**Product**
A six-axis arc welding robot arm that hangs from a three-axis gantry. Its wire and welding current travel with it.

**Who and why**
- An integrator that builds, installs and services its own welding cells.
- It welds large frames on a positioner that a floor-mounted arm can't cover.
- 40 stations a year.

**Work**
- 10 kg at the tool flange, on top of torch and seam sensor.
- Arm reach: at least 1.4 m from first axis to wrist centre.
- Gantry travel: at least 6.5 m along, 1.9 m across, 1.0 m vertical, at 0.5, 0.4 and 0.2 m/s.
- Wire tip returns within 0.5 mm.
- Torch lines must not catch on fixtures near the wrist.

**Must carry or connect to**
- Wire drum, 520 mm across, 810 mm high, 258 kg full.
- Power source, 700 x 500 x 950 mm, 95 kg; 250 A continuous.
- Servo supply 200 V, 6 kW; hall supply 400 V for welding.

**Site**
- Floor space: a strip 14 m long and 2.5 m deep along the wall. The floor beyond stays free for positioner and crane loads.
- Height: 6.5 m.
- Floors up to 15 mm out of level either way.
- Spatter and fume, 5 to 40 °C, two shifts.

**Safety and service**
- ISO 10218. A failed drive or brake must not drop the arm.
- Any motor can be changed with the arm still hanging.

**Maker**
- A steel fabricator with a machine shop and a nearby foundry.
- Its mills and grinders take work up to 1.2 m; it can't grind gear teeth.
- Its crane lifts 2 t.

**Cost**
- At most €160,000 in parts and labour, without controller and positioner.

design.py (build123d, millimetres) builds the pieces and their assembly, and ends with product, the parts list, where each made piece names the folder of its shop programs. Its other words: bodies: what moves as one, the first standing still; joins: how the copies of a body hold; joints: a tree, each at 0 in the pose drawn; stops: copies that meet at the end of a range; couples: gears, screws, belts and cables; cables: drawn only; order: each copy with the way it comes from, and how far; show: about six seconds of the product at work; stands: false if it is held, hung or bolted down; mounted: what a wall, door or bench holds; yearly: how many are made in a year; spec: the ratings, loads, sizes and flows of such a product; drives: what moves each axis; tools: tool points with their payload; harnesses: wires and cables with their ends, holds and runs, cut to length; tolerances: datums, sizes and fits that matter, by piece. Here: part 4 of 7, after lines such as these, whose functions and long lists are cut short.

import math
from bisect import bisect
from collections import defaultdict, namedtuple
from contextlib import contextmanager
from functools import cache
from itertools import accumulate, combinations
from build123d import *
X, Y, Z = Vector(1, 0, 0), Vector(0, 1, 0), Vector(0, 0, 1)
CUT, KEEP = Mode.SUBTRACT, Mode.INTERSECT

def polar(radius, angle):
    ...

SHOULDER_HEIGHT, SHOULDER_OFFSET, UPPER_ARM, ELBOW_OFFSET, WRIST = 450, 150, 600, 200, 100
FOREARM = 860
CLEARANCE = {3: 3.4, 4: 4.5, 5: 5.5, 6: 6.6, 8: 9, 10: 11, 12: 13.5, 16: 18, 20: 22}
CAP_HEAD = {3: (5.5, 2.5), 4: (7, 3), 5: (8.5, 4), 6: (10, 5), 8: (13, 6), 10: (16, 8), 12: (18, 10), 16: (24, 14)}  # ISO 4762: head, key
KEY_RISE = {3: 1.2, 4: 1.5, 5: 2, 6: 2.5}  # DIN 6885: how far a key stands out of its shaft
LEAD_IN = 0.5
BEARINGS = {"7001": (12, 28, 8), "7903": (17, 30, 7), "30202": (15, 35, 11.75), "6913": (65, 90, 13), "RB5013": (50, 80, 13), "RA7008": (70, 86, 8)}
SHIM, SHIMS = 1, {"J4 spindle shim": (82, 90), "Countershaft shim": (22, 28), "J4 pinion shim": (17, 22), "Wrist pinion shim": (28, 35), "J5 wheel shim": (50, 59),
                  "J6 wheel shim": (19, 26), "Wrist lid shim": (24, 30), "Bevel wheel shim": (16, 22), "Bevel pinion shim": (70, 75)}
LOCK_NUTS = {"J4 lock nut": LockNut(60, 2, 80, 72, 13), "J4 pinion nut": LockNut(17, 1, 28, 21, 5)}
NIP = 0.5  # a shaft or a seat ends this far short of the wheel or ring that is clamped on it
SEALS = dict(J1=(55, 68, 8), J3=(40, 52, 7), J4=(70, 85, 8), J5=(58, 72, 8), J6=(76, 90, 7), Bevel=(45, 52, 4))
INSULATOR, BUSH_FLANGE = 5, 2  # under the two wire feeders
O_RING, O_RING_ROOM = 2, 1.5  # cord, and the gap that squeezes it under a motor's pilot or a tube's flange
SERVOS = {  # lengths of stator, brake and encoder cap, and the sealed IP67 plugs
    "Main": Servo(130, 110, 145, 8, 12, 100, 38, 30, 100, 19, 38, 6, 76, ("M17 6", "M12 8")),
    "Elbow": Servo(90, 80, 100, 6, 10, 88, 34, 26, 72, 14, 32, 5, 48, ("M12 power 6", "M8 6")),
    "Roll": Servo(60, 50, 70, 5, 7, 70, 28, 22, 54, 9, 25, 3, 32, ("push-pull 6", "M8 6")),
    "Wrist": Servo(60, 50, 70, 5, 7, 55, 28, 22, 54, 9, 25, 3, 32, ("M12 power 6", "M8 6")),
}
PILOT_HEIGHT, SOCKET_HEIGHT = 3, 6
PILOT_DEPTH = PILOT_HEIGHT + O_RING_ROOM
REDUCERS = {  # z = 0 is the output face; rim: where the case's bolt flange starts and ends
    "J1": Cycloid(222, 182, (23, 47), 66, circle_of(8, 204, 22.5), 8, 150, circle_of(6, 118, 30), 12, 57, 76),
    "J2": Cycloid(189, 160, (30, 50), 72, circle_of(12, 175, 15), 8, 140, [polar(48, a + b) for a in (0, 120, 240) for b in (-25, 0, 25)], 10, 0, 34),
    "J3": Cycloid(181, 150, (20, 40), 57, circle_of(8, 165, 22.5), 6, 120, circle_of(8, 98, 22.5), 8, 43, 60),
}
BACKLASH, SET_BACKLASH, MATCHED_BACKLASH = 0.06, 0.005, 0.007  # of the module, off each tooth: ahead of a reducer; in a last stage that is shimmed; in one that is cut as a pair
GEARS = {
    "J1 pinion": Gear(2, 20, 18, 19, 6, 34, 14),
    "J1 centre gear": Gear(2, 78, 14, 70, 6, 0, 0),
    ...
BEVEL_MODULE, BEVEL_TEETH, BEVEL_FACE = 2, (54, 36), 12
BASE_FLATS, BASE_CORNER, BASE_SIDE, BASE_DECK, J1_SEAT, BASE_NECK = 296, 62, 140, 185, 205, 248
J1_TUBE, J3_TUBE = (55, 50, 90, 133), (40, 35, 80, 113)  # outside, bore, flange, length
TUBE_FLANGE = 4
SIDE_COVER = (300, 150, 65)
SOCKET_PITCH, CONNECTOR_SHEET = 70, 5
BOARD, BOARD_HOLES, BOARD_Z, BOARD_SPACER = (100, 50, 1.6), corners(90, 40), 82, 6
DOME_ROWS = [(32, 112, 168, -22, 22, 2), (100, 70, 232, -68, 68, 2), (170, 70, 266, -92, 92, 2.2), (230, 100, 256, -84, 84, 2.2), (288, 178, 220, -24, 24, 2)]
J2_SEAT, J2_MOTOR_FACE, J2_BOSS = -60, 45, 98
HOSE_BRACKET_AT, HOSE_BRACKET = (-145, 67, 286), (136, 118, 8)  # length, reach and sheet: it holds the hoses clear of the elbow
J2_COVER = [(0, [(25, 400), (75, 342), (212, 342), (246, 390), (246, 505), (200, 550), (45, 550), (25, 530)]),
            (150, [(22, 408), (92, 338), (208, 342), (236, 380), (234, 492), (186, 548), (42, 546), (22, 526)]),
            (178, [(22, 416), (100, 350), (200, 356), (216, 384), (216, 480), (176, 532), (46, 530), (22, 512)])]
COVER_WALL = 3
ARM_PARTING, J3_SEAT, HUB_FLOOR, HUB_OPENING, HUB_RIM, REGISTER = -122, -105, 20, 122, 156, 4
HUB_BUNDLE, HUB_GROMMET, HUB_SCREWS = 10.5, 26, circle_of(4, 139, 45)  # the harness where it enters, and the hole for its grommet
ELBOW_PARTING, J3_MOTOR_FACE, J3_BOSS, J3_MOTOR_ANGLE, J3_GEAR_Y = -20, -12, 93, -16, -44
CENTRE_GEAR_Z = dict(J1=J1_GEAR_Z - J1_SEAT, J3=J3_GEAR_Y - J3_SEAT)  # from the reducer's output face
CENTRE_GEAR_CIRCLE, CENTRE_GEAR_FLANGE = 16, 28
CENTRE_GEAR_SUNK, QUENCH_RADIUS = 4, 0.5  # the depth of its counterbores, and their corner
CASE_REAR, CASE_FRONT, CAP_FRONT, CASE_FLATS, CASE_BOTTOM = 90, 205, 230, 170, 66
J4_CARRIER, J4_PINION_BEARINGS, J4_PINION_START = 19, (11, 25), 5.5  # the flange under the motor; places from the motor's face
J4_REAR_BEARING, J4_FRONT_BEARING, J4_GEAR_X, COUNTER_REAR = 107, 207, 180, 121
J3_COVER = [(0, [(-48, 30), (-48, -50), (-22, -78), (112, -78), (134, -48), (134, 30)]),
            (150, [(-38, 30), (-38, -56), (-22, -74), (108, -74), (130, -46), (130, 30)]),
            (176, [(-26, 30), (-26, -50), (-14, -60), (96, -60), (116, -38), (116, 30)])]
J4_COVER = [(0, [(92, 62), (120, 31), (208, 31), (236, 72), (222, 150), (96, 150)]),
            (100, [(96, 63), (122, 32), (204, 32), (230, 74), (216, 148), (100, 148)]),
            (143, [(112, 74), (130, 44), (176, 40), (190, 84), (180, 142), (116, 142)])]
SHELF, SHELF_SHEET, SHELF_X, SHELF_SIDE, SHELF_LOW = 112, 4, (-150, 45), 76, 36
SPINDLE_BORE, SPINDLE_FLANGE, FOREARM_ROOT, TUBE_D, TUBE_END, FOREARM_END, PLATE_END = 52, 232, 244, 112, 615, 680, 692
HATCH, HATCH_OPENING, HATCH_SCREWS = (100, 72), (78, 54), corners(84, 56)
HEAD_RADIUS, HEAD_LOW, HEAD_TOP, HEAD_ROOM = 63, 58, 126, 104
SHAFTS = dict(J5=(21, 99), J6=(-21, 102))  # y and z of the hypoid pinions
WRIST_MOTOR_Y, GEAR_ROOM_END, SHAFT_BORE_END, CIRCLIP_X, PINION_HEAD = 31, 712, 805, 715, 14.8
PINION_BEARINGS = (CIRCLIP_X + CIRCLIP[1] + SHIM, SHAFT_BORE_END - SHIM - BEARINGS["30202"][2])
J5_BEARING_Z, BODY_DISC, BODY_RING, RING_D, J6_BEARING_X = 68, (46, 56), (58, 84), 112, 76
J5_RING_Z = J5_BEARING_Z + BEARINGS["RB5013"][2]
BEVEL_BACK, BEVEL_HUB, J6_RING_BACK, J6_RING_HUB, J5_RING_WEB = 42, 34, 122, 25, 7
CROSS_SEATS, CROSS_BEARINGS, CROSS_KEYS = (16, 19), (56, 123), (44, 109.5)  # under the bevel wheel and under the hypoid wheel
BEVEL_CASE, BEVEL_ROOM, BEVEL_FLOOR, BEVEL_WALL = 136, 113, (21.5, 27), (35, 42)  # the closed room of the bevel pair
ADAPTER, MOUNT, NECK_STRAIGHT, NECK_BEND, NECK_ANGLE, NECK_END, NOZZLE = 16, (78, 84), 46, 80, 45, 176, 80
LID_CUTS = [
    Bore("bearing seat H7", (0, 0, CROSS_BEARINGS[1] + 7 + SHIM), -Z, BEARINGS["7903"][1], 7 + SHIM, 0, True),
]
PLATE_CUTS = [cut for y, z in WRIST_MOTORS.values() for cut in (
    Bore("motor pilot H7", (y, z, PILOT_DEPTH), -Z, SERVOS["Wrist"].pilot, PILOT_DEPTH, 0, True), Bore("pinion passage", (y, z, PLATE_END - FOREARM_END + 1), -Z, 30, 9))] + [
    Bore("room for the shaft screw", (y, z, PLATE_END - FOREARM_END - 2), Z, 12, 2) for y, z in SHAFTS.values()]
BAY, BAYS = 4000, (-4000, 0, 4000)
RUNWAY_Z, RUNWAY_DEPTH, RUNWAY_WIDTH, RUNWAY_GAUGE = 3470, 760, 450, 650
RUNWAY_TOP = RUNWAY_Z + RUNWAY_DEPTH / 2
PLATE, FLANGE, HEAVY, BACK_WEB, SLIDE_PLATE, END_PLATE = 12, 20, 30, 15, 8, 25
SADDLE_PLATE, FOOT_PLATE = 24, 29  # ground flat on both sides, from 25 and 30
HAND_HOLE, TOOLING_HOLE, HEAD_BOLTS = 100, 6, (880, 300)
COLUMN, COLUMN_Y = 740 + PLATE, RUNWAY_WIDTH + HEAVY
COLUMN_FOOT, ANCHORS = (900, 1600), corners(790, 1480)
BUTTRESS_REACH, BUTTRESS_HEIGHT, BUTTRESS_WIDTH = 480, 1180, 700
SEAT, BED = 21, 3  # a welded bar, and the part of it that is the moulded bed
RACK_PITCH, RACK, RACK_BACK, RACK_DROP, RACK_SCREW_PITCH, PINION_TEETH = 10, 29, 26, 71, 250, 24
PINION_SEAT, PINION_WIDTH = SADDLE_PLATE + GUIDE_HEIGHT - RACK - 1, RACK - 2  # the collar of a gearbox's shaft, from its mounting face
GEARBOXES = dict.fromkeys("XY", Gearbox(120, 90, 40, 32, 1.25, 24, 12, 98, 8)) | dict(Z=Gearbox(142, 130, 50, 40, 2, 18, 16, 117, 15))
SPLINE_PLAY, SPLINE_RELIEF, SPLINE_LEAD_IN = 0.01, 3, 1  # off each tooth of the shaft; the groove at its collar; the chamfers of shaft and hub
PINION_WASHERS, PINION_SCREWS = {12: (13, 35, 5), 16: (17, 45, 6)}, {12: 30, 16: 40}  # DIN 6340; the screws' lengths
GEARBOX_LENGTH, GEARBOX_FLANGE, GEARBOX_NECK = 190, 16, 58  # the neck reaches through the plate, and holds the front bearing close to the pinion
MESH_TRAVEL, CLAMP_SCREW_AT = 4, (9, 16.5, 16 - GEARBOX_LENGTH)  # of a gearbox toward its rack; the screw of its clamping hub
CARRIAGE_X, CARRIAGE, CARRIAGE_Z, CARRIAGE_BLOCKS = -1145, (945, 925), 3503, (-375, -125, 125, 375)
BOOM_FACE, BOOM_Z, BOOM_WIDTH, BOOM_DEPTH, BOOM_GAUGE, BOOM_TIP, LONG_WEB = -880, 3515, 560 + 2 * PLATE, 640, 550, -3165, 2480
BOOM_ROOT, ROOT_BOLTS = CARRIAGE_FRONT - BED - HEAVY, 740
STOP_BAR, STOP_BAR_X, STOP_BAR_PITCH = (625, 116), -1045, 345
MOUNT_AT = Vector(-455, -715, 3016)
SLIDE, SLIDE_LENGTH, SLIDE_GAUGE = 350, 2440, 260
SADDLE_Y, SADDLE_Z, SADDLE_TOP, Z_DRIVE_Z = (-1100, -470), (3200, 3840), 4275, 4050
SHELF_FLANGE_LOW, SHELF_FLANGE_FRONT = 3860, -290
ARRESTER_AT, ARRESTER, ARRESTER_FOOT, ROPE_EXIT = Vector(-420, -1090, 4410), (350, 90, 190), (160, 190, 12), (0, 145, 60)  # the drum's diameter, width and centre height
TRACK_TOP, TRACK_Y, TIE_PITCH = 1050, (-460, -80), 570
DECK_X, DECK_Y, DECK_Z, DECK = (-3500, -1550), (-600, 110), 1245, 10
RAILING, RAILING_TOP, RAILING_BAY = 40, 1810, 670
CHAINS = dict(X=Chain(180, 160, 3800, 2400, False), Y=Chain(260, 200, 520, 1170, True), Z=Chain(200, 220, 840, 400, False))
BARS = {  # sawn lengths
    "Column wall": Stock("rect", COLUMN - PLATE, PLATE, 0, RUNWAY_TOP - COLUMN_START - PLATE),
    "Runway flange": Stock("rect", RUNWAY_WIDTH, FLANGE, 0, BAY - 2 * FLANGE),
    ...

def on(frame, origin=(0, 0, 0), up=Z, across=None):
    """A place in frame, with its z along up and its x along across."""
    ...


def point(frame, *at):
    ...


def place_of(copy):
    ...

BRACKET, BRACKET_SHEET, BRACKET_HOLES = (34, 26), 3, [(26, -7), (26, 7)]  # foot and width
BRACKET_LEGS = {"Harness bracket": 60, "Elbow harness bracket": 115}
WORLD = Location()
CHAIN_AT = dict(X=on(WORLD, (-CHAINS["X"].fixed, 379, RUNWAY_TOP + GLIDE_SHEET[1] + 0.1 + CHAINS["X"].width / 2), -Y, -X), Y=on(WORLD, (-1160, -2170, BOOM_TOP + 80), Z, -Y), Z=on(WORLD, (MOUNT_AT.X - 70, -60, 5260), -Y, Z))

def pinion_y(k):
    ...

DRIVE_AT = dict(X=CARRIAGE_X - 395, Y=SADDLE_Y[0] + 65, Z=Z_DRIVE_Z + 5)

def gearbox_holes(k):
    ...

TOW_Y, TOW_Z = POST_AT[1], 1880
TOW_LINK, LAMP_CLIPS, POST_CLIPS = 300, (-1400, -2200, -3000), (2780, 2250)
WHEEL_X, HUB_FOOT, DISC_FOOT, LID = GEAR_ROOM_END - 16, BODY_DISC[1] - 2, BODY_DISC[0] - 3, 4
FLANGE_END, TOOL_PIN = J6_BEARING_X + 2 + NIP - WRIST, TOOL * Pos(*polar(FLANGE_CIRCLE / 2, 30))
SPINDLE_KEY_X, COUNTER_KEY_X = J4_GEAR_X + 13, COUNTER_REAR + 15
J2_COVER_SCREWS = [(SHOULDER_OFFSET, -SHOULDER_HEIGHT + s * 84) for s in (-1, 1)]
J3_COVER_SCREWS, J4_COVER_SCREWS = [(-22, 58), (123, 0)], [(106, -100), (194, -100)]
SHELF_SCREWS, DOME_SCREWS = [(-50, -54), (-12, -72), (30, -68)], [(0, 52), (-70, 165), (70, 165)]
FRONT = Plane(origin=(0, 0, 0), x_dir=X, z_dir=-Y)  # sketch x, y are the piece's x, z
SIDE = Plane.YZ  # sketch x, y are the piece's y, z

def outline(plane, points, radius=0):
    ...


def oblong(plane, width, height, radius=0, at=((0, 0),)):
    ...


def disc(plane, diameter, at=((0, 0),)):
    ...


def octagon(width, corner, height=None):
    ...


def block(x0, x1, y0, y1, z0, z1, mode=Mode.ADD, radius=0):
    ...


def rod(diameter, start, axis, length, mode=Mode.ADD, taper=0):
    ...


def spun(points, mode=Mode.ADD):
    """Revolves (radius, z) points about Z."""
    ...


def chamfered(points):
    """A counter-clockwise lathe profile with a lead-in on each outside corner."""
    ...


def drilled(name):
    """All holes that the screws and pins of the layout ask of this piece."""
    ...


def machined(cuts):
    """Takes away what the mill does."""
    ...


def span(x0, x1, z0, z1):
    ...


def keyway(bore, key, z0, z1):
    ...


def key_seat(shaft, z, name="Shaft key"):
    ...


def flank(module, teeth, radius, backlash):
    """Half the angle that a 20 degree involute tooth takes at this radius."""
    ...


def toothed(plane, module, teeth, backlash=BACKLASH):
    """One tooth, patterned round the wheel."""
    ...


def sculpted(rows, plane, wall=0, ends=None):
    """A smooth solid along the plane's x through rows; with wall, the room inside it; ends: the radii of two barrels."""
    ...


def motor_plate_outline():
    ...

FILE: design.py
def make_wrist_motor_plate():
    with BuildPart() as p:
        extrude(motor_plate_outline(), PLATE_END - FOREARM_END)
        machined(PLATE_CUTS)
        drilled("Wrist motor plate")
    return p.part


def stepped(outside, inside=((0, None),)):
    """A lathe profile: outside is the first z and then (diameter, z at its end) in turn; inside likewise, from the same end."""
    start, *steps = outside
    chain = lambda rows: [(d / 2, z) for (d, z1), z0 in zip(rows, [start] + [r[1] for r in rows]) for z in (z0, steps[-1][1] if z1 is None else z1)]
    return chamfered(chain(steps) + chain(inside)[::-1])


def gear_blank(name):
    g = GEARS[name]
    return [0, (g.module * (g.teeth + 2), g.width)] + [(g.hub, g.width + g.hub_length)] * bool(g.hub), [(g.bore, None)]


def interference(diameter):
    """A hub's grip on its shaft: 0.8 per mille of the diameter, plus 0.02 for the tolerance of the two ground faces."""
    return round(0.02 + 0.0008 * diameter, 2)


FIT, PIN_PRESS, RING_PRESS = 0.02, 0.04, 0.01  # a spigot's clearance in its H7 seat; a pin's grip in aluminium; m5 under a bearing
JOURNAL, CROSS_JOURNAL, PINION_JOURNAL = (BEARINGS[kind][0] + RING_PRESS for kind in ("7001", "7903", "30202"))
TUBE_SEAT = SEALS["Bevel"][0] + 2 * PIN_PRESS
WHEEL_BORE = JOURNAL - interference(JOURNAL)
SPINDLE_THREAD = (*LOCK_NUTS["J4 lock nut"][:2], J4_REAR_BEARING - 14, J4_REAR_BEARING - 2)  # diameter, pitch, from, to
SPINDLE_RELIEF = (57, J4_REAR_BEARING - 3, J4_REAR_BEARING + 1)  # the thread runs out into it, so that the nut reaches the bearing
TURNED = {
    **{name: ([-TUBE_FLANGE, (flange, 0), (d, length)], [(bore, None)]) for name, (d, bore, flange, length) in (("J1 cable tube", J1_TUBE), ("J3 cable tube", J3_TUBE))},
    **{name: gear_blank(name) for name in GEARS},
    "J4 countershaft": ([COUNTER_REAR, (JOURNAL, COUNTER_REAR + 22), (17, J4_GEAR_X - 2), (36, J4_GEAR_X + 18), (17, CASE_FRONT), (JOURNAL, CASE_FRONT + 8)],),
    "J4 spindle": ([SPINDLE_THREAD[2], (SPINDLE_THREAD[0], J4_REAR_BEARING + 1), (65, J4_FRONT_BEARING + 13), (70, SPINDLE_FLANGE), (108, FOREARM_ROOT), (70 - FIT, FOREARM_ROOT + 5)], [(SPINDLE_BORE, None)]),
    "J4 spacer": ([0, (72, J4_GEAR_X - J4_REAR_BEARING - 13)], [(65.2, None)]),
    "J4 pinion carrier": ([0, (80, J4_CARRIER), (SERVOS["Roll"].pilot - FIT, J4_CARRIER + PILOT_HEIGHT), (36, J4_PINION_BEARINGS[1] + 7)],
                          [(SERVOS["Roll"].pilot, PILOT_DEPTH), (30, J4_PINION_BEARINGS[0] + 7), (26, J4_PINION_BEARINGS[1]), (30, None)]),
    "J5 hub": ([HUB_FOOT, (SEALS["J5"][0] - FIT, J5_BEARING_Z), (50, J5_RING_Z + SHIM - NIP)], [(26, CROSS_BEARINGS[0]), (30, None)]),
    "Wrist disc": ([DISC_FOOT, (BEVEL_ROOM - FIT, BODY_DISC[0]), (BEVEL_CASE, BODY_DISC[1])], [(30, HUB_FOOT), (SEALS["J5"][0], None)]),
    "Wrist lid": ([CROSS_BEARINGS[1], (HEAD_ROOM - FIT, HEAD_TOP), (2 * HEAD_RADIUS, HEAD_TOP + LID), (50, CROSS_BEARINGS[1] + 12)],),
    "J6 cross shaft": ([BEVEL_HUB + NIP, (CROSS_SEATS[0], CROSS_BEARINGS[0] + NIP), (CROSS_JOURNAL, CROSS_BEARINGS[0] + 7), (22, J6_RING_BACK - J6_RING_HUB - SHIM),
                        (CROSS_SEATS[1], CROSS_BEARINGS[1] - NIP), (CROSS_JOURNAL, CROSS_BEARINGS[1] + 7 - NIP)],),
    "J6 cable tube": ([BEVEL_WALL[0], (TUBE_SEAT, BEVEL_WALL[1]), (48, BEVEL_WALL[1] + 2), (SEALS["Bevel"][0], BODY_RING[1] + 1)], [(41, None)]),
    "Tool flange": ([FLANGE_END, (70, BODY_RING[1] - WRIST), (SEALS["J6"][0], 0)], [(SEALS["Bevel"][1], FLANGE_END + SEALS["Bevel"][2]), (50, None)]),
    "J6 seal ring": ([0, (RING_D, 12)], [(81, 5), (SEALS["J6"][1], None)]),
    "Torch insulator": ([-3, (100, ADAPTER)], [(SEALS["J6"][0] + 0.1, 0), (53, 2), (50, None)]),
    "Flange liner": ([BEVEL_WALL[0] - 2 - WRIST, (40, -14), (49.9, 0), (52.8, 2)], [(35, None)]),
}
GROUND = {"J1 cable tube": [J1_TUBE[0]], "J3 cable tube": [J3_TUBE[0]], "J4 countershaft": [JOURNAL], "J4 spindle": [65, 70, 70 - FIT],
          "J5 hub": [SEALS["J5"][0] - FIT, 50], "J6 cross shaft": [CROSS_JOURNAL, *CROSS_SEATS], "J6 cable tube": [TUBE_SEAT, SEALS["Bevel"][0]],
          "Tool flange": [70, SEALS["J6"][0]]}  # diameters under bearings, seals and wheels
# Bores for bearings, seals and pilots, ground in steel and fine bored in aluminium; and the spigots that are fine turned.
SEATS = {"J4 pinion carrier": [SERVOS["Roll"].pilot, BEARINGS["7903"][1]], "J5 hub": [BEARINGS["7903"][1]], "Wrist disc": [SEALS["J5"][0]],
         "J6 seal ring": [SEALS["J6"][1]], "Tool flange": [SEALS["Bevel"][1]]}
SPIGOTS = {"J4 pinion carrier": [SERVOS["Roll"].pilot - FIT], "Wrist disc": [BEVEL_ROOM - FIT], "Wrist lid": [HEAD_ROOM - FIT]}


def stretches(name, diameters, inside=False):
    """Each length of a turned piece that has one of these diameters: diameter, from, to."""
    start, *outside = TURNED[name][0]
    steps = [(d, outside[-1][1] if z is None else z) for d, z in TURNED[name][1]] if inside else outside
    return [(d, z0, z1) for (d, z1), z0 in zip(steps, [start] + [z for _, z in steps]) if d in diameters]


def turned(name):
    with BuildPart() as p:
        spun(stepped(*TURNED[name]))
        drilled(name)
    return p.part


def spur_gear(name):
    g = GEARS[name]
    with BuildPart() as p:
        extrude(toothed(Plane.XY, g.module, g.teeth, g.backlash), g.width)
        if g.hub:
            spun(stepped([1, (g.hub, g.width + g.hub_length)]))
        length = g.width + g.hub_length
        spun([(0, 0), (g.bore / 2 + LEAD_IN, 0), (g.bore / 2, LEAD_IN), (g.bore / 2, length - LEAD_IN), (g.bore / 2 + LEAD_IN, length), (0, length)], CUT)
        keyway(g.bore, g.key, 0, length)
        drilled(name)
    return p.part


def centre_gear(name):
    floor = GEARS[name].width - CENTRE_GEAR_SUNK
    with BuildPart() as p:
        add(spur_gear(name))
        fillet(p.edges().filter_by(Plane.XY).filter_by_position(Axis.Z, floor - 0.1, floor + 0.1).group_by(SortBy.RADIUS)[-1], QUENCH_RADIUS)
    return p.part


def make_j4_countershaft():
    g = GEARS["J4 countershaft"]
    with BuildPart() as p:
        spun(stepped([COUNTER_REAR, (JOURNAL, COUNTER_REAR + 22), (17, CASE_FRONT), (JOURNAL, CASE_FRONT + 8)]))
        extrude(toothed(Plane.XY.offset(J4_GEAR_X - 2), g.module, g.teeth, g.backlash), g.width)
        key_seat(12, COUNTER_KEY_X)
    return p.part


def make_j4_spindle():
    with BuildPart() as p:
        spun(stepped(*TURNED["J4 spindle"]))
        spun(span(SPINDLE_RELIEF[0] / 2, SPINDLE_THREAD[0] / 2 + 1, *SPINDLE_RELIEF[1:]), CUT)
        key_seat(65, SPINDLE_KEY_X, "Spindle key")
        drilled("J4 spindle")
    return p.part


def make_j6_cross_shaft():
    with BuildPart() as p:
        spun(stepped(*TURNED["J6 cross shaft"]))
        for seat, z, key in zip(CROSS_SEATS, CROSS_KEYS, ("Bevel key", "Spindle key")):
            key_seat(seat, z, key)
        drilled("J6 cross shaft")
    return p.part


def make_j1_cable_tube():
    return turned("J1 cable tube")


def make_j3_cable_tube():
    return turned("J3 cable tube")


def make_j4_spacer():
    return turned("J4 spacer")


def carrier_outline():
    return oblong(Plane.XY, SERVOS["Roll"].flange, SERVOS["Roll"].flange, 7)


def make_j4_pinion_carrier():
    with BuildPart() as p:
        spun(stepped(*TURNED["J4 pinion carrier"]))
        extrude(carrier_outline(), 2 * J4_CARRIER, mode=KEEP)
        drilled("J4 pinion carrier")
    return p.part


def make_wrist_lid():
    with BuildPart() as p:
        add(turned("Wrist lid"))
        machined(LID_CUTS)
    return p.part


def make_wrist_disc():
    return turned("Wrist disc")


def make_j6_cable_tube():
    return turned("J6 cable tube")


def make_j5_hub():
    return turned("J5 hub")


def make_tool_flange():
    return turned("Tool flange")


def make_flange_liner():
    return turned("Flange liner")


def make_j6_seal_ring():
    return turned("J6 seal ring")


def make_torch_insulator():
    return turned("Torch insulator")


def make_j1_pinion():
    return spur_gear("J1 pinion")


def make_j1_centre_gear():
    return centre_gear("J1 centre gear")


def make_j3_pinion():
    return spur_gear("J3 pinion")


def make_j3_centre_gear():
    return centre_gear("J3 centre gear")


def make_j4_spindle_gear():
    return spur_gear("J4 spindle gear")


def make_wrist_pinion():
    return spur_gear("Wrist pinion")


def make_wrist_wheel():
    return spur_gear("Wrist wheel")


# ================================================================ Covers
def faceted(levels, inset=0, radius=11):
    """The outlines of a hood at rising heights, to be lofted; with inset, those of the room inside it."""
    sketches = []
    for k, (height, points) in enumerate(levels):
        with BuildSketch(Plane.XY.offset(height - inset * (k > 0) * (1 if k == len(levels) - 1 else 0.5))) as sketch:
            Polygon(*[(x, -z) for x, z in reversed(points)], align=None)
            if inset:
                offset(amount=-inset, kind=Kind.INTERSECTION)
            fillet(sketch.vertices(), radius - inset)
        sketches.append(sketch.sketch)
    return sketches


def ears(spots, reach, height=4):
    """Lugs inside a hood's rim: each runs from its screw outward by reach."""
    for (x, y), (dx, dy) in zip(spots, reach):
        block(x - 7 + min(dx, 0), x + 7 + max(dx, 0), y - 7 + min(dy, 0), y + 7 + max(dy, 0), 0, height)


def make_j2_motor_cover():
    with BuildPart() as p:
        loft(faceted(J2_COVER), ruled=True)
        loft(faceted(J2_COVER, COVER_WALL), ruled=True, mode=CUT)
        ears(J2_COVER_SCREWS, [(0, -8), (0, 16)])
        block(0, 62, -528, -330, -1, 168, CUT)
        drilled("J2 motor cover")
    return p.part


def make_j3_motor_cover():
    with BuildPart() as p:
        loft(faceted(J3_COVER, radius=8), ruled=True)
        loft(faceted(J3_COVER, COVER_WALL, 8), ruled=True, mode=CUT)
        block(-33, -15, 51, 65, 0, 4)
        block(118, 133, -7, 7, 0, 4)
        block(-26, 120, -40, -20, -1, 150, CUT)
        drilled("J3 motor cover")
    return p.part


def make_j4_motor_cover():
    with BuildPart() as p:
        loft(faceted(J4_COVER, radius=6), ruled=True)
        loft(faceted(J4_COVER, COVER_WALL, 6), ruled=True, mode=CUT)
        ears(J4_COVER_SCREWS, [(-4, 0), (28, 0)], 7)
        extrude(outline(SIDE, [(-138, -1), (-160, -1), (-160, 31), (-138, 9)]), 260, X, mode=CUT)
        block(80, 116, -80, -20, -1, 70 + J4_CARRIER, CUT)
        block(CASE_FRONT - 1, CAP_FRONT + 1, -160, 2 - CASE_BOTTOM, -1, 4, CUT)
        block(CASE_FRONT - 1, CAP_FRONT + 1, -160, -130, -1, 10, CUT)
        drilled("J4 motor cover")
    return p.part


def make_base_side_cover():
    width, height, depth = SIDE_COVER
    levels = [(0, octagon(width, 20, height)), (depth - 12, octagon(width - 4, 20, height - 4)), (depth, octagon(width - 24, 18, height - 20))]
    with BuildPart() as p:
        loft(faceted(levels, radius=6), ruled=True)
        loft(faceted(levels, COVER_WALL, 6), ruled=True, mode=CUT)
        extrude(outline(Plane.XY, octagon(width - 3, 20, height - 3)), 4)
        block(-62, 62, -66, 66, -1, 5, CUT, 6)
        drilled("Base side cover")
    return p.part


def make_battery_dome():
    plane = Plane((0, 0, -BASE_SIDE), Y, X)
    with BuildPart() as p:
        add(sculpted(DOME_ROWS, plane))
        with BuildPart(mode=CUT):
            add(sculpted(DOME_ROWS, plane, COVER_WALL + 1))
            block(-120, 120, 44, 226, -1, 200, KEEP)
            for x, y in DOME_SCREWS:
                block(x - 8 - 30 * (x < 0), x + 8 + 30 * (x > 0), y - 12, y + 8, -2, 4, CUT)
        block(-150, 150, 0, 320, -100, 0, CUT)
        rod(2 * 160, (0, 234, -BASE_SIDE), Y, 80, CUT)
        rod(2 * 184, (0, BASE_NECK, -BASE_SIDE), Y, 60, CUT)
        drilled("Battery dome")
    return p.part


# ================================================================ Sheet and plate
def flat(points, radius=0):
    return outline(Plane.XY, points, radius)


def panel(width, height, radius=0, *at):
    return oblong(Plane.XY, width, height, radius, at or [(0, 0)])


def ring(diameter, *at):
    return disc(Plane.XY, diameter, at or [(0, 0)])


def make_connector_plate():
    with BuildPart() as p:
        extrude(panel(164, 140, 8), CONNECTOR_SHEET, Z)
        extrude(panel(36, 66, 3, (-SOCKET_PITCH / 2, 0), (SOCKET_PITCH / 2, 0)), CONNECTOR_SHEET, Z, mode=CUT)
        drilled("Connector plate")
    return p.part


def make_j3_hub_cover():
    with BuildPart() as p:
        extrude(ring(HUB_RIM - 4), 2, Z)
        drilled("J3 hub cover")
    return p.part


def make_j2_hub_cover():
    with BuildPart() as p:
        extrude(ring(HUB_RIM - 4), 2, Z)
        extrude(ring(HUB_GROMMET), 2, Z, mode=CUT)
        block(-HUB_RIM, HUB_RIM, -HUB_RIM, 0.2, 0, 2, CUT)
        drilled("J2 hub cover")
    return p.part


def make_elbow_back_plate():
    with BuildPart() as p:
        extrude(flat([(83, -34), (83, 34), (34, 83), (-34, 83), (-83, 34), (-83, -34), (-48, -70), (48, -70)], 8), 2, Z)
        extrude(ring(62), 2, Z, mode=CUT)
        drilled("Elbow back plate")
    return p.part


def make_forearm_hatch():
    with BuildPart() as p:
        extrude(panel(*HATCH, 8), 2, Z)
        drilled("Forearm hatch")
    return p.part


def make_j5_bearing_keeper():
    with BuildPart() as p:
        extrude(ring(HEAD_ROOM - 2), 3, Z)
        extrude(ring(76), 3, Z, mode=CUT)
        drilled("J5 bearing keeper")
    return p.part


def make_shaft_washer():
    with BuildPart() as p:
        extrude(ring(22), 2, Z)
        drilled("Shaft washer")
    return p.part


def make_feeder_insulator():
    with BuildPart() as p:
        extrude(panel(170, 66, 6, (20, 28)), INSULATOR, Z)
        drilled("Feeder insulator")
    return p.part


def make_assist_insulator():
    with BuildPart() as p:
        extrude(panel(100, 120, 6), INSULATOR, Z)
        drilled("Assist insulator")
    return p.part


def make_encoder_backup_board():
    with BuildPart() as p:
        extrude(panel(*BOARD[:2]), BOARD[2], Z)
        drilled("Encoder backup board")
    return p.part


def make_column_foot():
    with BuildPart() as p:
        extrude(panel(*COLUMN_FOOT, 20), HEAVY, Z)
        extrude(ring(45, *ANCHORS), HEAVY, Z, mode=CUT)
        extrude(ring(200, (0, 235)), HEAVY, Z, mode=CUT)
        drilled("Column foot")
    return p.part


def make_column_cap():
    with BuildPart() as p:
        extrude(panel(COLUMN, COLUMN), PLATE, Z)
        drilled("Column cap")
    return p.part


def make_column_head():
    with BuildPart() as p:
        extrude(panel(980, RUNWAY_DEPTH - 40, 20), HEAVY, Z)
        drilled("Column head")
    return p.part


def make_buttress_cheek():
    with BuildPart() as p:
        extrude(flat([(-BUTTRESS_REACH, 0), (0, 0), (0, BUTTRESS_HEIGHT)]), PLATE, Z)
    return p.part


def make_buttress_plate():
    with BuildPart() as p:
        extrude(flat(span(-BUTTRESS_WIDTH / 2, BUTTRESS_WIDTH / 2, 0, 1262)), PLATE, Z)
    return p.part


def make_runway_front_web():
    with BuildPart() as p:
        extrude(flat(span(0, BAY / 2 - FLANGE, FLANGE - RUNWAY_DEPTH / 2, RUNWAY_DEPTH / 2 - FLANGE)), PLATE, Z)
        extrude(panel(HAND_HOLE, HAND_HOLE, 8, (1812, -180), (1812, 180)), PLATE, Z, mode=CUT)
    return p.part


def make_runway_end_plate():
    with BuildPart() as p:
        extrude(panel(RUNWAY_WIDTH, RUNWAY_DEPTH), FLANGE, Z)
        extrude(panel(200, 400, 40), FLANGE, Z, mode=CUT)
        drilled("Runway end plate")
    return p.part


def make_runway_diaphragm():
    with BuildPart() as p:
        extrude(flat(span(0, RUNWAY_WIDTH - PLATE - BACK_WEB, FLANGE - RUNWAY_DEPTH / 2, RUNWAY_DEPTH / 2 - FLANGE), 25), PLATE, Z)
        extrude(panel(220, 460, 60, (210, 0)), PLATE, Z, mode=CUT)
    return p.part


def make_stop_lug():
    with BuildPart() as p:
        extrude(flat([(-50, -50), (100, -110), (100, 110), (-50, 50)]), HEAVY, Z)
        drilled("Stop lug")
    return p.part


def make_stop_gusset():
    with BuildPart() as p:
        extrude(flat([(0, 0), (300, 0), (300, 20), (20, 130), (0, 130)]), FLANGE, Z)
    return p.part


def make_cleaner_plate():
    with BuildPart() as p:
        extrude(panel(170, 120, 10, (40, 0)), 10, Z)
        drilled("Cleaner plate")
    return p.part


def make_chain_anchor():
    with BuildPart() as p:
        extrude(panel(100, 2 * (CHAIN_AT["X"].position.Z - RUNWAY_TOP)), 10, Z)
        drilled("Chain anchor")
    return p.part


def make_chain_pad():
    with BuildPart() as p:
        extrude(panel(80, CHAINS["Z"].width), 10, Z)
        drilled("Chain pad")
    return p.part


def make_carriage_plate():
    centre = (CARRIAGE_X, CARRIAGE_Z - RUNWAY_Z)
    with BuildPart() as p:
        extrude(panel(*CARRIAGE, 15, centre), SADDLE_PLATE)
        extrude(panel(80, 80, 10, (CARRIAGE_X - CARRIAGE[0] / 2, 85)), SADDLE_PLATE, mode=CUT)
        extrude(gearbox_opening("X"), SADDLE_PLATE, mode=CUT)
        drilled("Carriage plate")
    return p.part


def gearbox_opening(k):
    """A milled slot as wide as the gearbox's pilot, in which it slides toward the rack"""
    with BuildSketch() as slot:
        with Locations((DRIVE_AT[k], pinion_y(k))):
            SlotCenterToCenter(MESH_TRAVEL, GEARBOXES[k].pilot, 90)
    return slot.sketch


def make_track_saddle():
    with BuildPart() as p:
        extrude(panel(370, TRACK_Y[1] - TRACK_Y[0] + 130, 15), FLANGE, Z)
        drilled("Track saddle")
    return p.part


def make_boom_gusset():
    with BuildPart() as p:
        extrude(flat([(0, 0), (-170, 0), (-170, -10), (-10, -68), (0, -68)]), PLATE, Z)
    return p.part


def make_shelf_brace():
    with BuildPart() as p:
        extrude(flat([(0, 0), (-500, 0), (-500, -15), (-15, -200), (0, -200)]), 10, Z)
    return p.part


def make_shelf_flange():
    low, front = SHELF_FLANGE_LOW, SHELF_FLANGE_FRONT
    with BuildPart() as p:
        extrude(flat(span(low, SADDLE_TOP, front, 240)), FLANGE, Z)
        block(low - 50, SADDLE_TOP - 110, -145, 290, 0, FLANGE, CUT, 30)  # room for the gearbox and its jack screw
        drilled("Shelf flange")
    return p.part


def make_arrester_arm():
    x, y, _ = point(place_of("Arrester arm-1").inverse(), ARRESTER_AT - Z * FLANGE)
    half = ARRESTER_FOOT[0] / 2
    with BuildPart() as p:
        extrude(flat([(0, 0), (30, 0), (x + half, y - 50), (x + half, y), (x - half, y), (x - half, y - 25), (30, 290), (0, 290)]), FLANGE, Z)
    return p.part


def make_arrester_seat():
    with BuildPart() as p:
        extrude(panel(ARRESTER_FOOT[0] + 20, ARRESTER_FOOT[1] + 60, 10), FLANGE, Z)
        drilled("Arrester seat")
    return p.part


def make_collector_gusset():
    with BuildPart() as p:
        extrude(flat([(0, 0), (-50, 0), (-50, -110), (-10, -200), (0, -200)]), 10, Z)
    return p.part


def root_frame(name, thickness):
    with BuildPart() as p:
        extrude(panel(BOOM_WIDTH + 20, BOOM_DEPTH + 170, 15), thickness)
        extrude(panel(360, 420, 60), thickness, mode=CUT)
        drilled(name)
    return p.part


def make_boom_root_flange():
    return root_frame("Boom root flange", HEAVY)


def make_boom_root_bed():
    return root_frame("Boom root bed", BED)


def make_boom_end_plate():
    with BuildPart() as p:
        extrude(flat([(-295, -368), (250, -368), (250, -320), (319, -320), (319, 320), (250, 320), (250, 368), (-295, 368)], 6), END_PLATE)
        extrude(panel(120, 120, 8, *((24, 16 + s * STOP_BAR_PITCH / 2) for s in (-1, 1))), END_PLATE, mode=CUT)  # hand holes behind the stop bars
        drilled("Boom end plate")
    return p.part


def make_boom_side_web():
    with BuildPart() as p:
        extrude(flat(span(BOOM_TIP, BOOM_TIP + LONG_WEB, -BOOM_DEPTH / 2, BOOM_DEPTH / 2)), PLATE, Z)
        extrude(panel(HAND_HOLE, HAND_HOLE, 8, (BOOM_TIP + 185, 222)), PLATE, Z, mode=CUT)
    return p.part


def make_boom_root_web():
    with BuildPart() as p:
        extrude(flat(span(BOOM_TIP + LONG_WEB, BOOM_ROOT, -BOOM_DEPTH / 2, BOOM_DEPTH / 2)), PLATE, Z)
        extrude(panel(160, 200, 10, (-530, 70)), PLATE, Z, mode=CUT)
    return p.part


def make_boom_diaphragm():
    with BuildPart() as p:
        extrude(panel(BOOM_WIDTH - 2 * PLATE, BOOM_DEPTH - 2 * PLATE, 25), PLATE, Z)
        extrude(panel(340, 400, 60), PLATE, Z, mode=CUT)
    return p.part


def make_stop_bar():
    with BuildPart() as p:
        extrude(flat([(-STOP_BAR[0] / 2, -58), (295, -58), (STOP_BAR[0] / 2, -40), (STOP_BAR[0] / 2, 40), (295, 58), (-STOP_BAR[0] / 2, 58)]), FLANGE, Z)
        drilled("Stop bar")
    return p.part


def make_saddle_plate():
    with BuildPart() as p:
        extrude(flat(span(*SADDLE_Y, SADDLE_Z[0] - BOOM_Z - 10, SADDLE_Z[1] - BOOM_Z), 12), SADDLE_PLATE, Z)
        extrude(gearbox_opening("Y"), SADDLE_PLATE, Z, mode=CUT)
        extrude(panel(110, 60, 10, (MOUNT_AT.Y - 50, SADDLE_Z[0] - BOOM_Z - 20)), SADDLE_PLATE, Z, mode=CUT)
        drilled("Saddle plate")
    return p.part


def make_lift_plate():
    with BuildPart() as p:
        extrude(flat(span(SADDLE_Z[0] - 10, SADDLE_TOP, -240, 240), 12), SADDLE_PLATE, Z)
        extrude(gearbox_opening("Z"), SADDLE_PLATE, Z, mode=CUT)
        drilled("Lift plate")
    return p.part


def make_chain_shelf():
    with BuildPart() as p:
        extrude(flat([(-600, -385), (0, -385), (0, 260), (70, 260), (70, 692), (310, 692), (310, 750), (-100, 750), (-100, 240), (-600, 60)], 12), 10, Z)
        drilled("Chain shelf")
    return p.part


def make_chain_cheek():
    with BuildPart() as p:
        extrude(flat([(-385, 0), (50, 0), (50, 40), (0, 75), (-385, 75)]), 10, Z)
    return p.part


def make_chain_mast():
    with BuildPart() as p:
        extrude(flat(span(-100, 100, 0, 215)), 10, Z)
        drilled("Chain mast")
    return p.part


def make_slide_foot():
    with BuildPart() as p:
        extrude(flat([(-190, -190), (190, -190), (190, 190), (-150, 190), (-170, 340), (-240, 340), (-240, 70), (-325, 45), (-325, -45), (-190, -90)], 10), FOOT_PLATE, Z)
        extrude(ring(120), FOOT_PLATE, Z, mode=CUT)
        drilled("Slide foot")
    return p.part


def make_slide_cap():
    with BuildPart() as p:
        extrude(flat([(-180, -180), (180, -180), (180, 180), (-180, 180), (-180, 80), (-325, 50), (-325, -50), (-180, -80)], 8), HEAVY, Z)
        drilled("Slide cap")
    return p.part


def make_slide_side():
    with BuildPart() as p:
        extrude(flat(span(0, SLIDE_LENGTH, SLIDE_PLATE - SLIDE / 2, SLIDE / 2 - SLIDE_PLATE)), SLIDE_PLATE, Z)
    return p.part


def make_slide_back():
    with BuildPart() as p:
        extrude(flat(span(0, SLIDE_LENGTH, -SLIDE / 2, SLIDE / 2)), SLIDE_PLATE, Z)
        drilled("Slide back")
    return p.part


def make_slide_front():
    with BuildPart() as p:
        extrude(flat(span(0, SLIDE_LENGTH, -SLIDE / 2, SLIDE / 2)), SLIDE_PLATE, Z)
        extrude(panel(HAND_HOLE - 5, HAND_HOLE - 5, 6, (78, 0), (1900, 0)), SLIDE_PLATE, Z, mode=CUT)
    return p.part


def make_trolley_deck():
    with BuildPart() as p:
        extrude(panel(DECK_X[1] - DECK_X[0] + 20, DECK_Y[1] - DECK_Y[0] + 20, 10), DECK, Z)
        drilled("Trolley deck")
    return p.part


def make_trolley_guide_plate():
    with BuildPart() as p:
        extrude(flat([(-210, 0), (-210, -50), (-110, -90), (-45, -250), (45, -250), (110, -130), (210, -50), (210, 0)], 14), FLANGE, Z)
        drilled("Trolley guide plate")
    return p.part


def make_post_flange():
    with BuildPart() as p:
        extrude(ring(210), FLANGE, Z)
        extrude(ring(40), FLANGE, Z, mode=CUT)
        drilled("Post flange")
    return p.part


def make_post_lug():
    with BuildPart() as p:
        extrude(flat(span(-115, 0, -62, 62)), FLANGE, Z)
        drilled("Post lug")
    return p.part


def make_tow_eye():
    with BuildPart() as p:
        extrude(flat([(-RAILING / 2, RAILING_TOP - TOW_Z), (RAILING / 2, RAILING_TOP - TOW_Z), (26, 0), (18, 24), (-18, 24), (-26, 0)]), FLANGE, Z)
        drilled("Tow eye")
    return p.part


def make_tow_link():
    with BuildPart() as p:
        extrude(panel(TOW_LINK + 44, 40, 12, (TOW_LINK / 2, 0)), FLANGE, Z)
        drilled("Tow link")
    return p.part


def make_service_hanger():
    with BuildPart() as p:
        extrude(flat([(-1600, 3090), (-1600, 2735), (-1520, 2735), (-1520, 3000), (-1470, 3000), (-1470, 2920), (-1425, 2900), (-1490, 2380), (-1400, 2365), (-1345, 2900), (-1330, 2920), (-1330, 3090)], 8), 10, Z)
        drilled("Service hanger")
    return p.part


# Folded strips: sheet, width, and the corners of one side of the section. The inner bend radius is one and a half sheets.
FOLDED = {
    **{name: (BRACKET_SHEET, BRACKET[1], [(0, leg), (0, 0), (BRACKET[0], 0)]) for name, leg in BRACKET_LEGS.items()},
    "Feeder shelf": (SHELF_SHEET, SHELF_X[1] - SHELF_X[0], [(SHELF_SIDE, SHELF_LOW), (SHELF_SIDE, SHELF), (J3_MOTOR_FACE, SHELF), (J3_MOTOR_FACE, SHELF_LOW)]),
    "Hose bracket": (HOSE_BRACKET[2], 30, [(-14, 0), (34, 0), *((HOSE_BRACKET[0] + x, HOSE_BRACKET[1] - HOSE_BRACKET[2]) for x in (-34, 20))]),
    "Cable hood": (3, 150, [(-965, 0), (-915, 0), (-680, 195), (-210, 180), (-210, 0), (-163, 0)]),
}
FOLD_PLANE = defaultdict(lambda: Plane.XY, dict.fromkeys(BRACKET_LEGS, FRONT))


def folded(name):
    """The metal lies to the left of the listed corners."""
    sheet, width, points = FOLDED[name]
    near = [Vector(*spot) for spot in points]
    left = [Z.cross((b - a).normalized()) for a, b in zip(near, near[1:])]
    far = [spot + (m + n) * (sheet / (1 + m.dot(n))) for spot, m, n in zip(near, left[:1] + left, left + left[-1:])]
    with BuildPart() as p:
        with BuildSketch(FOLD_PLANE[name]) as sketch:
            Polygon(*near, *far[::-1], align=None)
            for k in range(1, len(near) - 1):
                inner, outer = (far[k], near[k]) if left[k - 1].cross(left[k]).Z > 0 else (near[k], far[k])
                for corner, radius in ((inner, 1.5 * sheet), (outer, 2.5 * sheet)):
                    fillet(sketch.vertices().sort_by_distance(corner)[0], radius)
        extrude(amount=width / 2, both=True)
        drilled(name)
    return p.part


def make_harness_bracket():
    return folded("Harness bracket")


def make_elbow_harness_bracket():
    return folded("Elbow harness bracket")


def make_feeder_shelf():
    return folded("Feeder shelf")


def make_hose_bracket():
    return folded("Hose bracket")


def make_cable_hood():
    return folded("Cable hood")


# ================================================================ Sawn pieces
def sawn(name):
    s = BARS[name]
    spare = s.width * any(s.mitres)
    with BuildPart() as p:
        with BuildSketch(SIDE.offset(-spare)):
            if s.kind == "rect":
                Rectangle(s.width, s.height)
            elif s.kind == "box":
                RectangleRounded(s.width, s.height, 2 * s.wall)
                RectangleRounded(s.width - 2 * s.wall, s.height - 2 * s.wall, s.wall, mode=CUT)
            else:
                Circle(s.width / 2)
                Circle(s.width / 2 - s.wall, mode=CUT)
        extrude(amount=s.length + 2 * spare)
        if spare:
            for x, mitre, keep in zip((0, s.length), s.mitres, (Keep.TOP, Keep.BOTTOM)):
                split(bisect_by=Plane((x, 0, 0), z_dir=(*polar(1, -mitre), 0)), keep=keep)
        drilled(name)
    return p.part


def make_column_wall():
    return sawn("Column wall")


def make_runway_flange():
    return sawn("Runway flange")


def make_runway_back_web():
    return sawn("Runway back web")


def make_runway_nut_bar():
    return sawn("Runway nut bar")


def make_cleaner_arm():
    return sawn("Cleaner arm")


def make_boom_top():
    return sawn("Boom top")


def make_boom_bottom():
    return sawn("Boom bottom")

def make_boom_guide_web():
    return sawn("Boom guide web")


def make_x_wide_seat():
    return sawn("X wide seat")


def make_x_narrow_seat():
    return sawn("X narrow seat")


def make_y_wide_seat():
    return sawn("Y wide seat")


def make_y_narrow_seat():
    return sawn("Y narrow seat")


def make_z_wide_seat():
    return sawn("Z wide seat")


def make_z_narrow_seat():
    return sawn("Z narrow seat")


def make_saddle_spacer():
    return sawn("Saddle spacer")


def make_chain_support():
    return sawn("Chain support")


def make_chain_driver():
    return sawn("Chain driver")


def make_chain_kerb():
    return sawn("Chain kerb")


def make_jack_block():
    return sawn("Jack block")


def make_eye_pad():
    return sawn("Eye pad")


def make_striker_block():
    return sawn("Striker block")


def make_striker_pad():
    return sawn("Striker pad")


def make_track_fishplate():
    return sawn("Track fishplate")


def make_post_nut_bar():
    return sawn("Post nut bar")


def make_tow_bar():
    return sawn("Tow bar")


def make_guide_rib():
    return sawn("Guide rib")


def make_guard_pipe():
    return sawn("Guard pipe")


def make_guard_post():
    return sawn("Guard post")


def make_track_beam():
    return sawn("Track beam")


def make_track_bearer():
    return sawn("Track bearer")


def make_track_post():
    return sawn("Track post")


def make_track_tie():
    return sawn("Track tie")


def make_hose_post():
    return sawn("Hose post")


def make_trolley_beam():
    return sawn("Trolley beam")


def make_collector_arm():
    return sawn("Collector arm")


def make_railing_post():
    return sawn("Railing post")


def make_railing_top():
    return sawn("Railing top")


def make_railing_bar():
    return sawn("Railing bar")


def make_hose_arm():
    return sawn("Hose arm")


def make_hose_arm_end():
    return sawn("Hose arm end")


# ================================================================ Bought drives
def servo_section(s, z):
    corner = s.flange - (s.circle / 2 - CAP_HEAD[s.bolt][0] / 2 - 1) * math.sqrt(2)
    return outline(Plane.XY.offset(z), octagon(s.flange, corner))


def sockets(size):
    """The mouths of a servo's power and encoder sockets, in its own frame."""
    s = SERVOS[size]
    if size == "Wrist":
        return [on(WORLD, (x, 0, -s.stator - s.brake - s.cap - SOCKET_HEIGHT), -Z, Y) for x in (-11, 11)]
    return [on(WORLD, (s.flange / 2 + SOCKET_HEIGHT, 0, -s.stator - s.brake / 2), X), on(WORLD, (s.cap_d / 2 + SOCKET_HEIGHT, 0, -s.stator - s.brake - s.cap / 2), X)]


def make_servo_stator(size):
    s = SERVOS[size]
    with BuildPart() as p:
        extrude(oblong(Plane.XY, s.flange, s.flange, s.bolt), -s.plate)
        extrude(servo_section(s, -s.stator), s.stator - s.plate)
        spun(stepped([-2, (s.pilot - FIT, PILOT_HEIGHT)]))
        spun(stepped([-s.stator - 1, (s.shaft + 0.1, 8 - s.stator), (s.rotor + 1, -s.plate), (s.shaft + 0.1, 5)]), CUT)
        drilled(f"{size} servo stator")
    return p.part


def make_servo_rotor(size):
    s = SERVOS[size]
    with BuildPart() as p:
        spun(stepped([2 - s.stator - s.brake, (s.shaft, 9 - s.stator), (s.rotor, -s.plate - 1), (s.shaft, s.shaft_length)]))
        block(0, s.shaft / 2 + KEY_RISE[s.key], -s.key / 2, s.key / 2, 10, s.shaft_length - 2)
        drilled(f"{size} servo rotor")
    return p.part


def make_servo_brake(size):
    s = SERVOS[size]
    with BuildPart() as p:
        extrude(servo_section(s, -s.stator - s.brake), s.brake)
        chamfer(p.edges().group_by(Axis.Z)[0], 2)
        rod(s.shaft + 0.1, (0, 0, 0), -Z, 300, CUT)
        if size != "Wrist":
            extrude(oblong(Plane(sockets(size)[0]), 22, 18, 3), -SOCKET_HEIGHT - 2)
    return p.part


def make_servo_encoder(size):
    s = SERVOS[size]
    with BuildPart() as p:
        extrude(outline(Plane.XY.offset(-s.stator - s.brake - s.cap), octagon(s.cap_d, 0.29 * s.cap_d), 8), s.cap)
        fillet(p.edges().group_by(Axis.Z)[0], 4)
        for mouth in sockets(size)[size != "Wrist":]:
            extrude(oblong(Plane(mouth), 17, 13, 3), -SOCKET_HEIGHT - 2)
    return p.part


def make_reducer_case(joint):
    r = REDUCERS[joint]
    with BuildPart() as p:
        spun(stepped([9, (r.spigot, r.rim[0]), (r.outer, r.rim[1]), (r.spigot - FIT, r.length)], [(r.carrier + 0.1, 20), (r.carrier + 8.1, r.length - 12), (r.carrier + 0.1, None)]))
        spun(span(r.spigot / 2 - 0.78 * O_RING, r.spigot / 2 + 1, r.rim[1] + 4.6, r.rim[1] + 7.4), CUT)
        drilled(f"{joint} reducer case")
    return p.part


def make_o_ring(joint):
    r = REDUCERS[joint]
    with BuildPart() as p:
        with Locations((0, 0, r.rim[1] + 6)):
            Torus(r.spigot / 2 - 0.28 * O_RING, O_RING / 2)
    return p.part


def make_reducer_carrier(joint):
    """The output flange with its main bearings, cranks and cycloidal discs, as one body"""
    r = REDUCERS[joint]
    with BuildPart() as p:
        spun(stepped([0, (r.carrier - FIT, 20.05), (r.carrier + 8, r.length - 12.05), (r.carrier - FIT, r.length - 1)], [(r.bore, 36), (r.sun + 8.1, 46), (r.sun + 0.1, None)]))
        drilled(f"{joint} reducer carrier")
    return p.part


def make_reducer_input_gear(joint):
    r, s = REDUCERS[joint], SERVOS["Main"]
    with BuildPart() as p:
        if r.bore:
            g, z = GEARS[f"{joint} centre gear"], CENTRE_GEAR_Z[joint]
            spun(stepped([36.1, (r.sun + 8, 45.9), (r.sun, r.length), (g.bore + CENTRE_GEAR_FLANGE, z), (g.bore - FIT, z + g.width)], [(r.bore, None)]))
            block(g.bore / 2 - 2, g.bore / 2 + KEY_RISE[g.key], -g.key / 2, g.key / 2, z, z + g.width - 1)
        else:
            face = J2_MOTOR_FACE - J2_SEAT
            spun(stepped([36.1, (r.sun, face - 6)]))
            rod(s.shaft + FIT, (0, 0, face), -Z, s.shaft_length, CUT)
            keyway(s.shaft, s.key, face - s.shaft_length, face)
        drilled(f"{joint} reducer input gear")
    return p.part


def hypoid_wheel(outer, back, height, bore, web=8):
    """A face wheel; its teeth and those of its pinion are left as plain rims"""
    spun([(bore / 2, 0), (back / 2, 0), (back / 2, 4), (outer / 2, 4), (outer / 2, height), (outer / 2 - 11, height), (outer / 2 - 12, web), (bore / 2, web)])


def make_j4_hypoid_wheel():
    with BuildPart() as p:
        hypoid_wheel(68, 17, 13.7, WHEEL_BORE)
        spun(span(WHEEL_BORE / 2, 11, 4, 14))
        keyway(12, 4, 0, 14)
    return p.part


def make_j5_hypoid_wheel():
    with BuildPart() as p:
        hypoid_wheel(80, 59, SHAFTS["J5"][1] - PINION_HEAD / 2 - 0.3 - J5_RING_Z - SHIM, 24, J5_RING_WEB)
        spun(stepped([-5, (BEARINGS["7903"][1] - FIT, 1)], [(24, None)]))  # the pilot that centres it in the hub
        drilled("J5 hypoid wheel")
    return p.part


def make_j6_hypoid_wheel():
    bore, boss = CROSS_SEATS[1] - interference(CROSS_SEATS[1]), J6_RING_BACK - CROSS_BEARINGS[1]
    with BuildPart() as p:
        hypoid_wheel(80, 60, J6_RING_BACK - SHAFTS["J6"][1] - PINION_HEAD / 2 - 0.3, bore)
        spun(stepped([boss, (23, 0), (32, J6_RING_HUB)], [(bore, None)]))
        keyway(CROSS_SEATS[1], 6, boss, J6_RING_HUB)
    return p.part


def make_j4_hypoid_pinion():
    s, collar = SERVOS["Roll"], J4_PINION_BEARINGS[1] + 7 + SHIM - J4_PINION_START
    socket = s.shaft_length + 1 - J4_PINION_START
    with BuildPart() as p:
        spun(stepped([0, (LOCK_NUTS["J4 pinion nut"].thread, 7), (CROSS_JOURNAL, collar), (22, collar + 2), (14, collar + 17)], [(s.shaft + FIT, socket), (0, None)]))
        keyway(s.shaft, s.key, 0, socket - 2)
    return p.part


def make_wrist_hypoid_pinion(joint):
    with BuildPart() as p:
        spun(stepped([WHEEL_X + NIP, (JOURNAL, GEAR_ROOM_END), (PINION_JOURNAL, PINION_BEARINGS[0] + BEARINGS["30202"][2]), (20, PINION_BEARINGS[1]),
                      (PINION_JOURNAL, SHAFT_BORE_END), (PINION_HEAD, FOREARM - 19)]))
        key_seat(12, WHEEL_X + 7)
        drilled(f"{joint} hypoid pinion")
    return p.part


def bevel_teeth(teeth, mate, back, bore):
    """A straight bevel rim whose cone has its apex at the origin; its body runs on to z = back."""
    radius, height = BEVEL_MODULE * teeth / 2, BEVEL_MODULE * mate / 2
    cone = math.hypot(radius, height)
    toe, virtual = 1 - BEVEL_FACE / cone, teeth * cone / height
    heel = lambda rise, f=1: (f * (radius + rise * height / cone), f * (height - rise * radius / cone))
    tip, root = BEVEL_MODULE, -1.25 * BEVEL_MODULE
    spun([(bore / 2, heel(root - 1, toe)[1]), heel(root - 1, toe), heel(tip, toe), heel(tip), heel(root - 1), (heel(root - 1)[0], back), (bore / 2, back)])
    pitch = BEVEL_MODULE * virtual / 2
    side = [polar(pitch + rise, 180 / virtual - flank(BEVEL_MODULE, virtual, pitch + rise, SET_BACKLASH)) for rise in (root, -1, 0.5, tip + 0.3)]
    gap = [(x - pitch, -y) for x, y in side] + [(x - pitch, y) for x, y in reversed(side)]
    with BuildPart(mode=Mode.PRIVATE) as cutter:
        loft([outline(Plane((f * radius, 0, f * height), (height, 0, -radius), (radius, 0, height)), [(f * u, f * v) for u, v in gap]) for f in (toe - 0.02, 1.02)], ruled=True)
    with PolarLocations(0, teeth, 180 / teeth):
        add(cutter.part, mode=CUT)


def make_j6_bevel_wheel():
    bore, top = CROSS_SEATS[0] - interference(CROSS_SEATS[0]), CROSS_BEARINGS[0] - SHIM
    with BuildPart() as p:
        bevel_teeth(*BEVEL_TEETH, BEVEL_BACK, bore)
        spun(stepped([BEVEL_BACK - 1, (28, top - 2), (24, top)], [(bore, None)]))
        rod(30, (0, 0, BEVEL_HUB), -Z, 14, CUT)
        keyway(CROSS_SEATS[0], 5, BEVEL_HUB, top)
    return p.part


def make_j6_bevel_pinion():
    with BuildPart() as p:
        bevel_teeth(*BEVEL_TEETH[::-1], 62, 50)
        spun(stepped([61, (75, J6_BEARING_X - SHIM), (70 - FIT, J6_BEARING_X + 2)], [(50, None)]))
        drilled("J6 bevel pinion")
    return p.part


def make_gearbox_housing(k):
    g, s, length = GEARBOXES[k], SERVOS["Main"], GEARBOX_LENGTH
    with BuildPart() as p:
        extrude(oblong(Plane.XY, g.size, g.size, 8), -GEARBOX_FLANGE)
        with BuildSketch():
            with Locations(*gearbox_holes(k)):
                SlotCenterToCenter(MESH_TRAVEL, CLEARANCE[10] + 0.2)
        extrude(amount=-GEARBOX_FLANGE, mode=CUT)
        spun(stepped([40 - length, (g.size - 10, -6), (g.pilot - FIT, 20), (g.pilot - 10, GEARBOX_NECK)]))
        extrude(oblong(Plane.XY.offset(-length), *[max(s.flange, g.size)] * 2, 10), 45)
        spun(stepped([-length - 1, (s.pilot, 4 - length), (56, 30 - length), (36.1, -110), (g.size - 29.9, -20), (g.collar + 0.1, GEARBOX_NECK + 1)]), CUT)
        drilled(f"{k} gearbox housing")
    return p.part


def splined(plane, g, tip, play=0):
    """The section of a DIN 5480 shaft, or of the hole in its hub. The 30 degree flanks are drawn straight"""
    middle, lean = (g.shaft - 1.1 * g.module) / 2, g.module * math.tan(math.radians(30))
    half = (math.pi * middle / g.teeth - play) / 2
    with BuildSketch(plane) as sketch:
        with PolarLocations(middle, g.teeth):
            Polygon((-g.module, -half - lean), (g.module, lean - half), (g.module, half - lean), (-g.module, half + lean), align=None)
        Circle(tip / 2 - g.module)
        Circle(tip / 2, mode=KEEP)
    return sketch.sketch


def make_gearbox_output(k):
    g, start = GEARBOXES[k], PINION_SEAT + SPLINE_RELIEF
    tip, end = g.shaft - 0.2 * g.module, PINION_SEAT + PINION_WIDTH - PINION_WASHERS[g.thread][2] - NIP
    with BuildPart() as p:
        spun(stepped([-109.9, (g.size - 30, -20.1), (g.collar, PINION_SEAT), (g.shaft - 2.5 * g.module, end)]))
        extrude(splined(Plane.XY.offset(start), g, tip, SPLINE_PLAY), end - start)
        spun([(tip / 2 - SPLINE_LEAD_IN, end), (tip / 2 + SPLINE_LEAD_IN, end - 2 * SPLINE_LEAD_IN), (tip / 2 + SPLINE_LEAD_IN, end)], CUT)
        drilled(f"{k} gearbox output")
    return p.part


def make_gearbox_sun(k):
    """Its slit collar clamps the motor's shaft."""
    s, length = SERVOS["Main"], GEARBOX_LENGTH
    with BuildPart() as p:
        spun(stepped([6 - length, (50, 26 - length), (36, -110)]))
        rod(s.shaft, (0, 0, -length), Z, s.shaft_length + 1, CUT)
        keyway(s.shaft, s.key, -length, s.shaft_length - length)
        block(-1, 1, 0, 30, -length, 28 - length, CUT)
        block(-30, 30, 4, 30, 26 - length, 28 - length, CUT)
        drilled(f"{k} gearbox sun")
    return p.part


def make_rack_pinion(k):
    g = GEARBOXES[k]
    _, washer, sunk = PINION_WASHERS[g.thread]
    with BuildPart() as p:
        extrude(toothed(Plane.XY, RACK_PITCH / math.pi, PINION_TEETH), PINION_WIDTH)
        extrude(splined(Plane.XY, g, g.shaft), PINION_WIDTH, mode=CUT)
        rod(g.shaft + SPLINE_LEAD_IN, (0, 0, 0), Z, 2 * g.module + SPLINE_LEAD_IN, CUT, 45)
        rod(washer + 1, (0, 0, PINION_WIDTH), -Z, sunk, CUT)
    return p.part
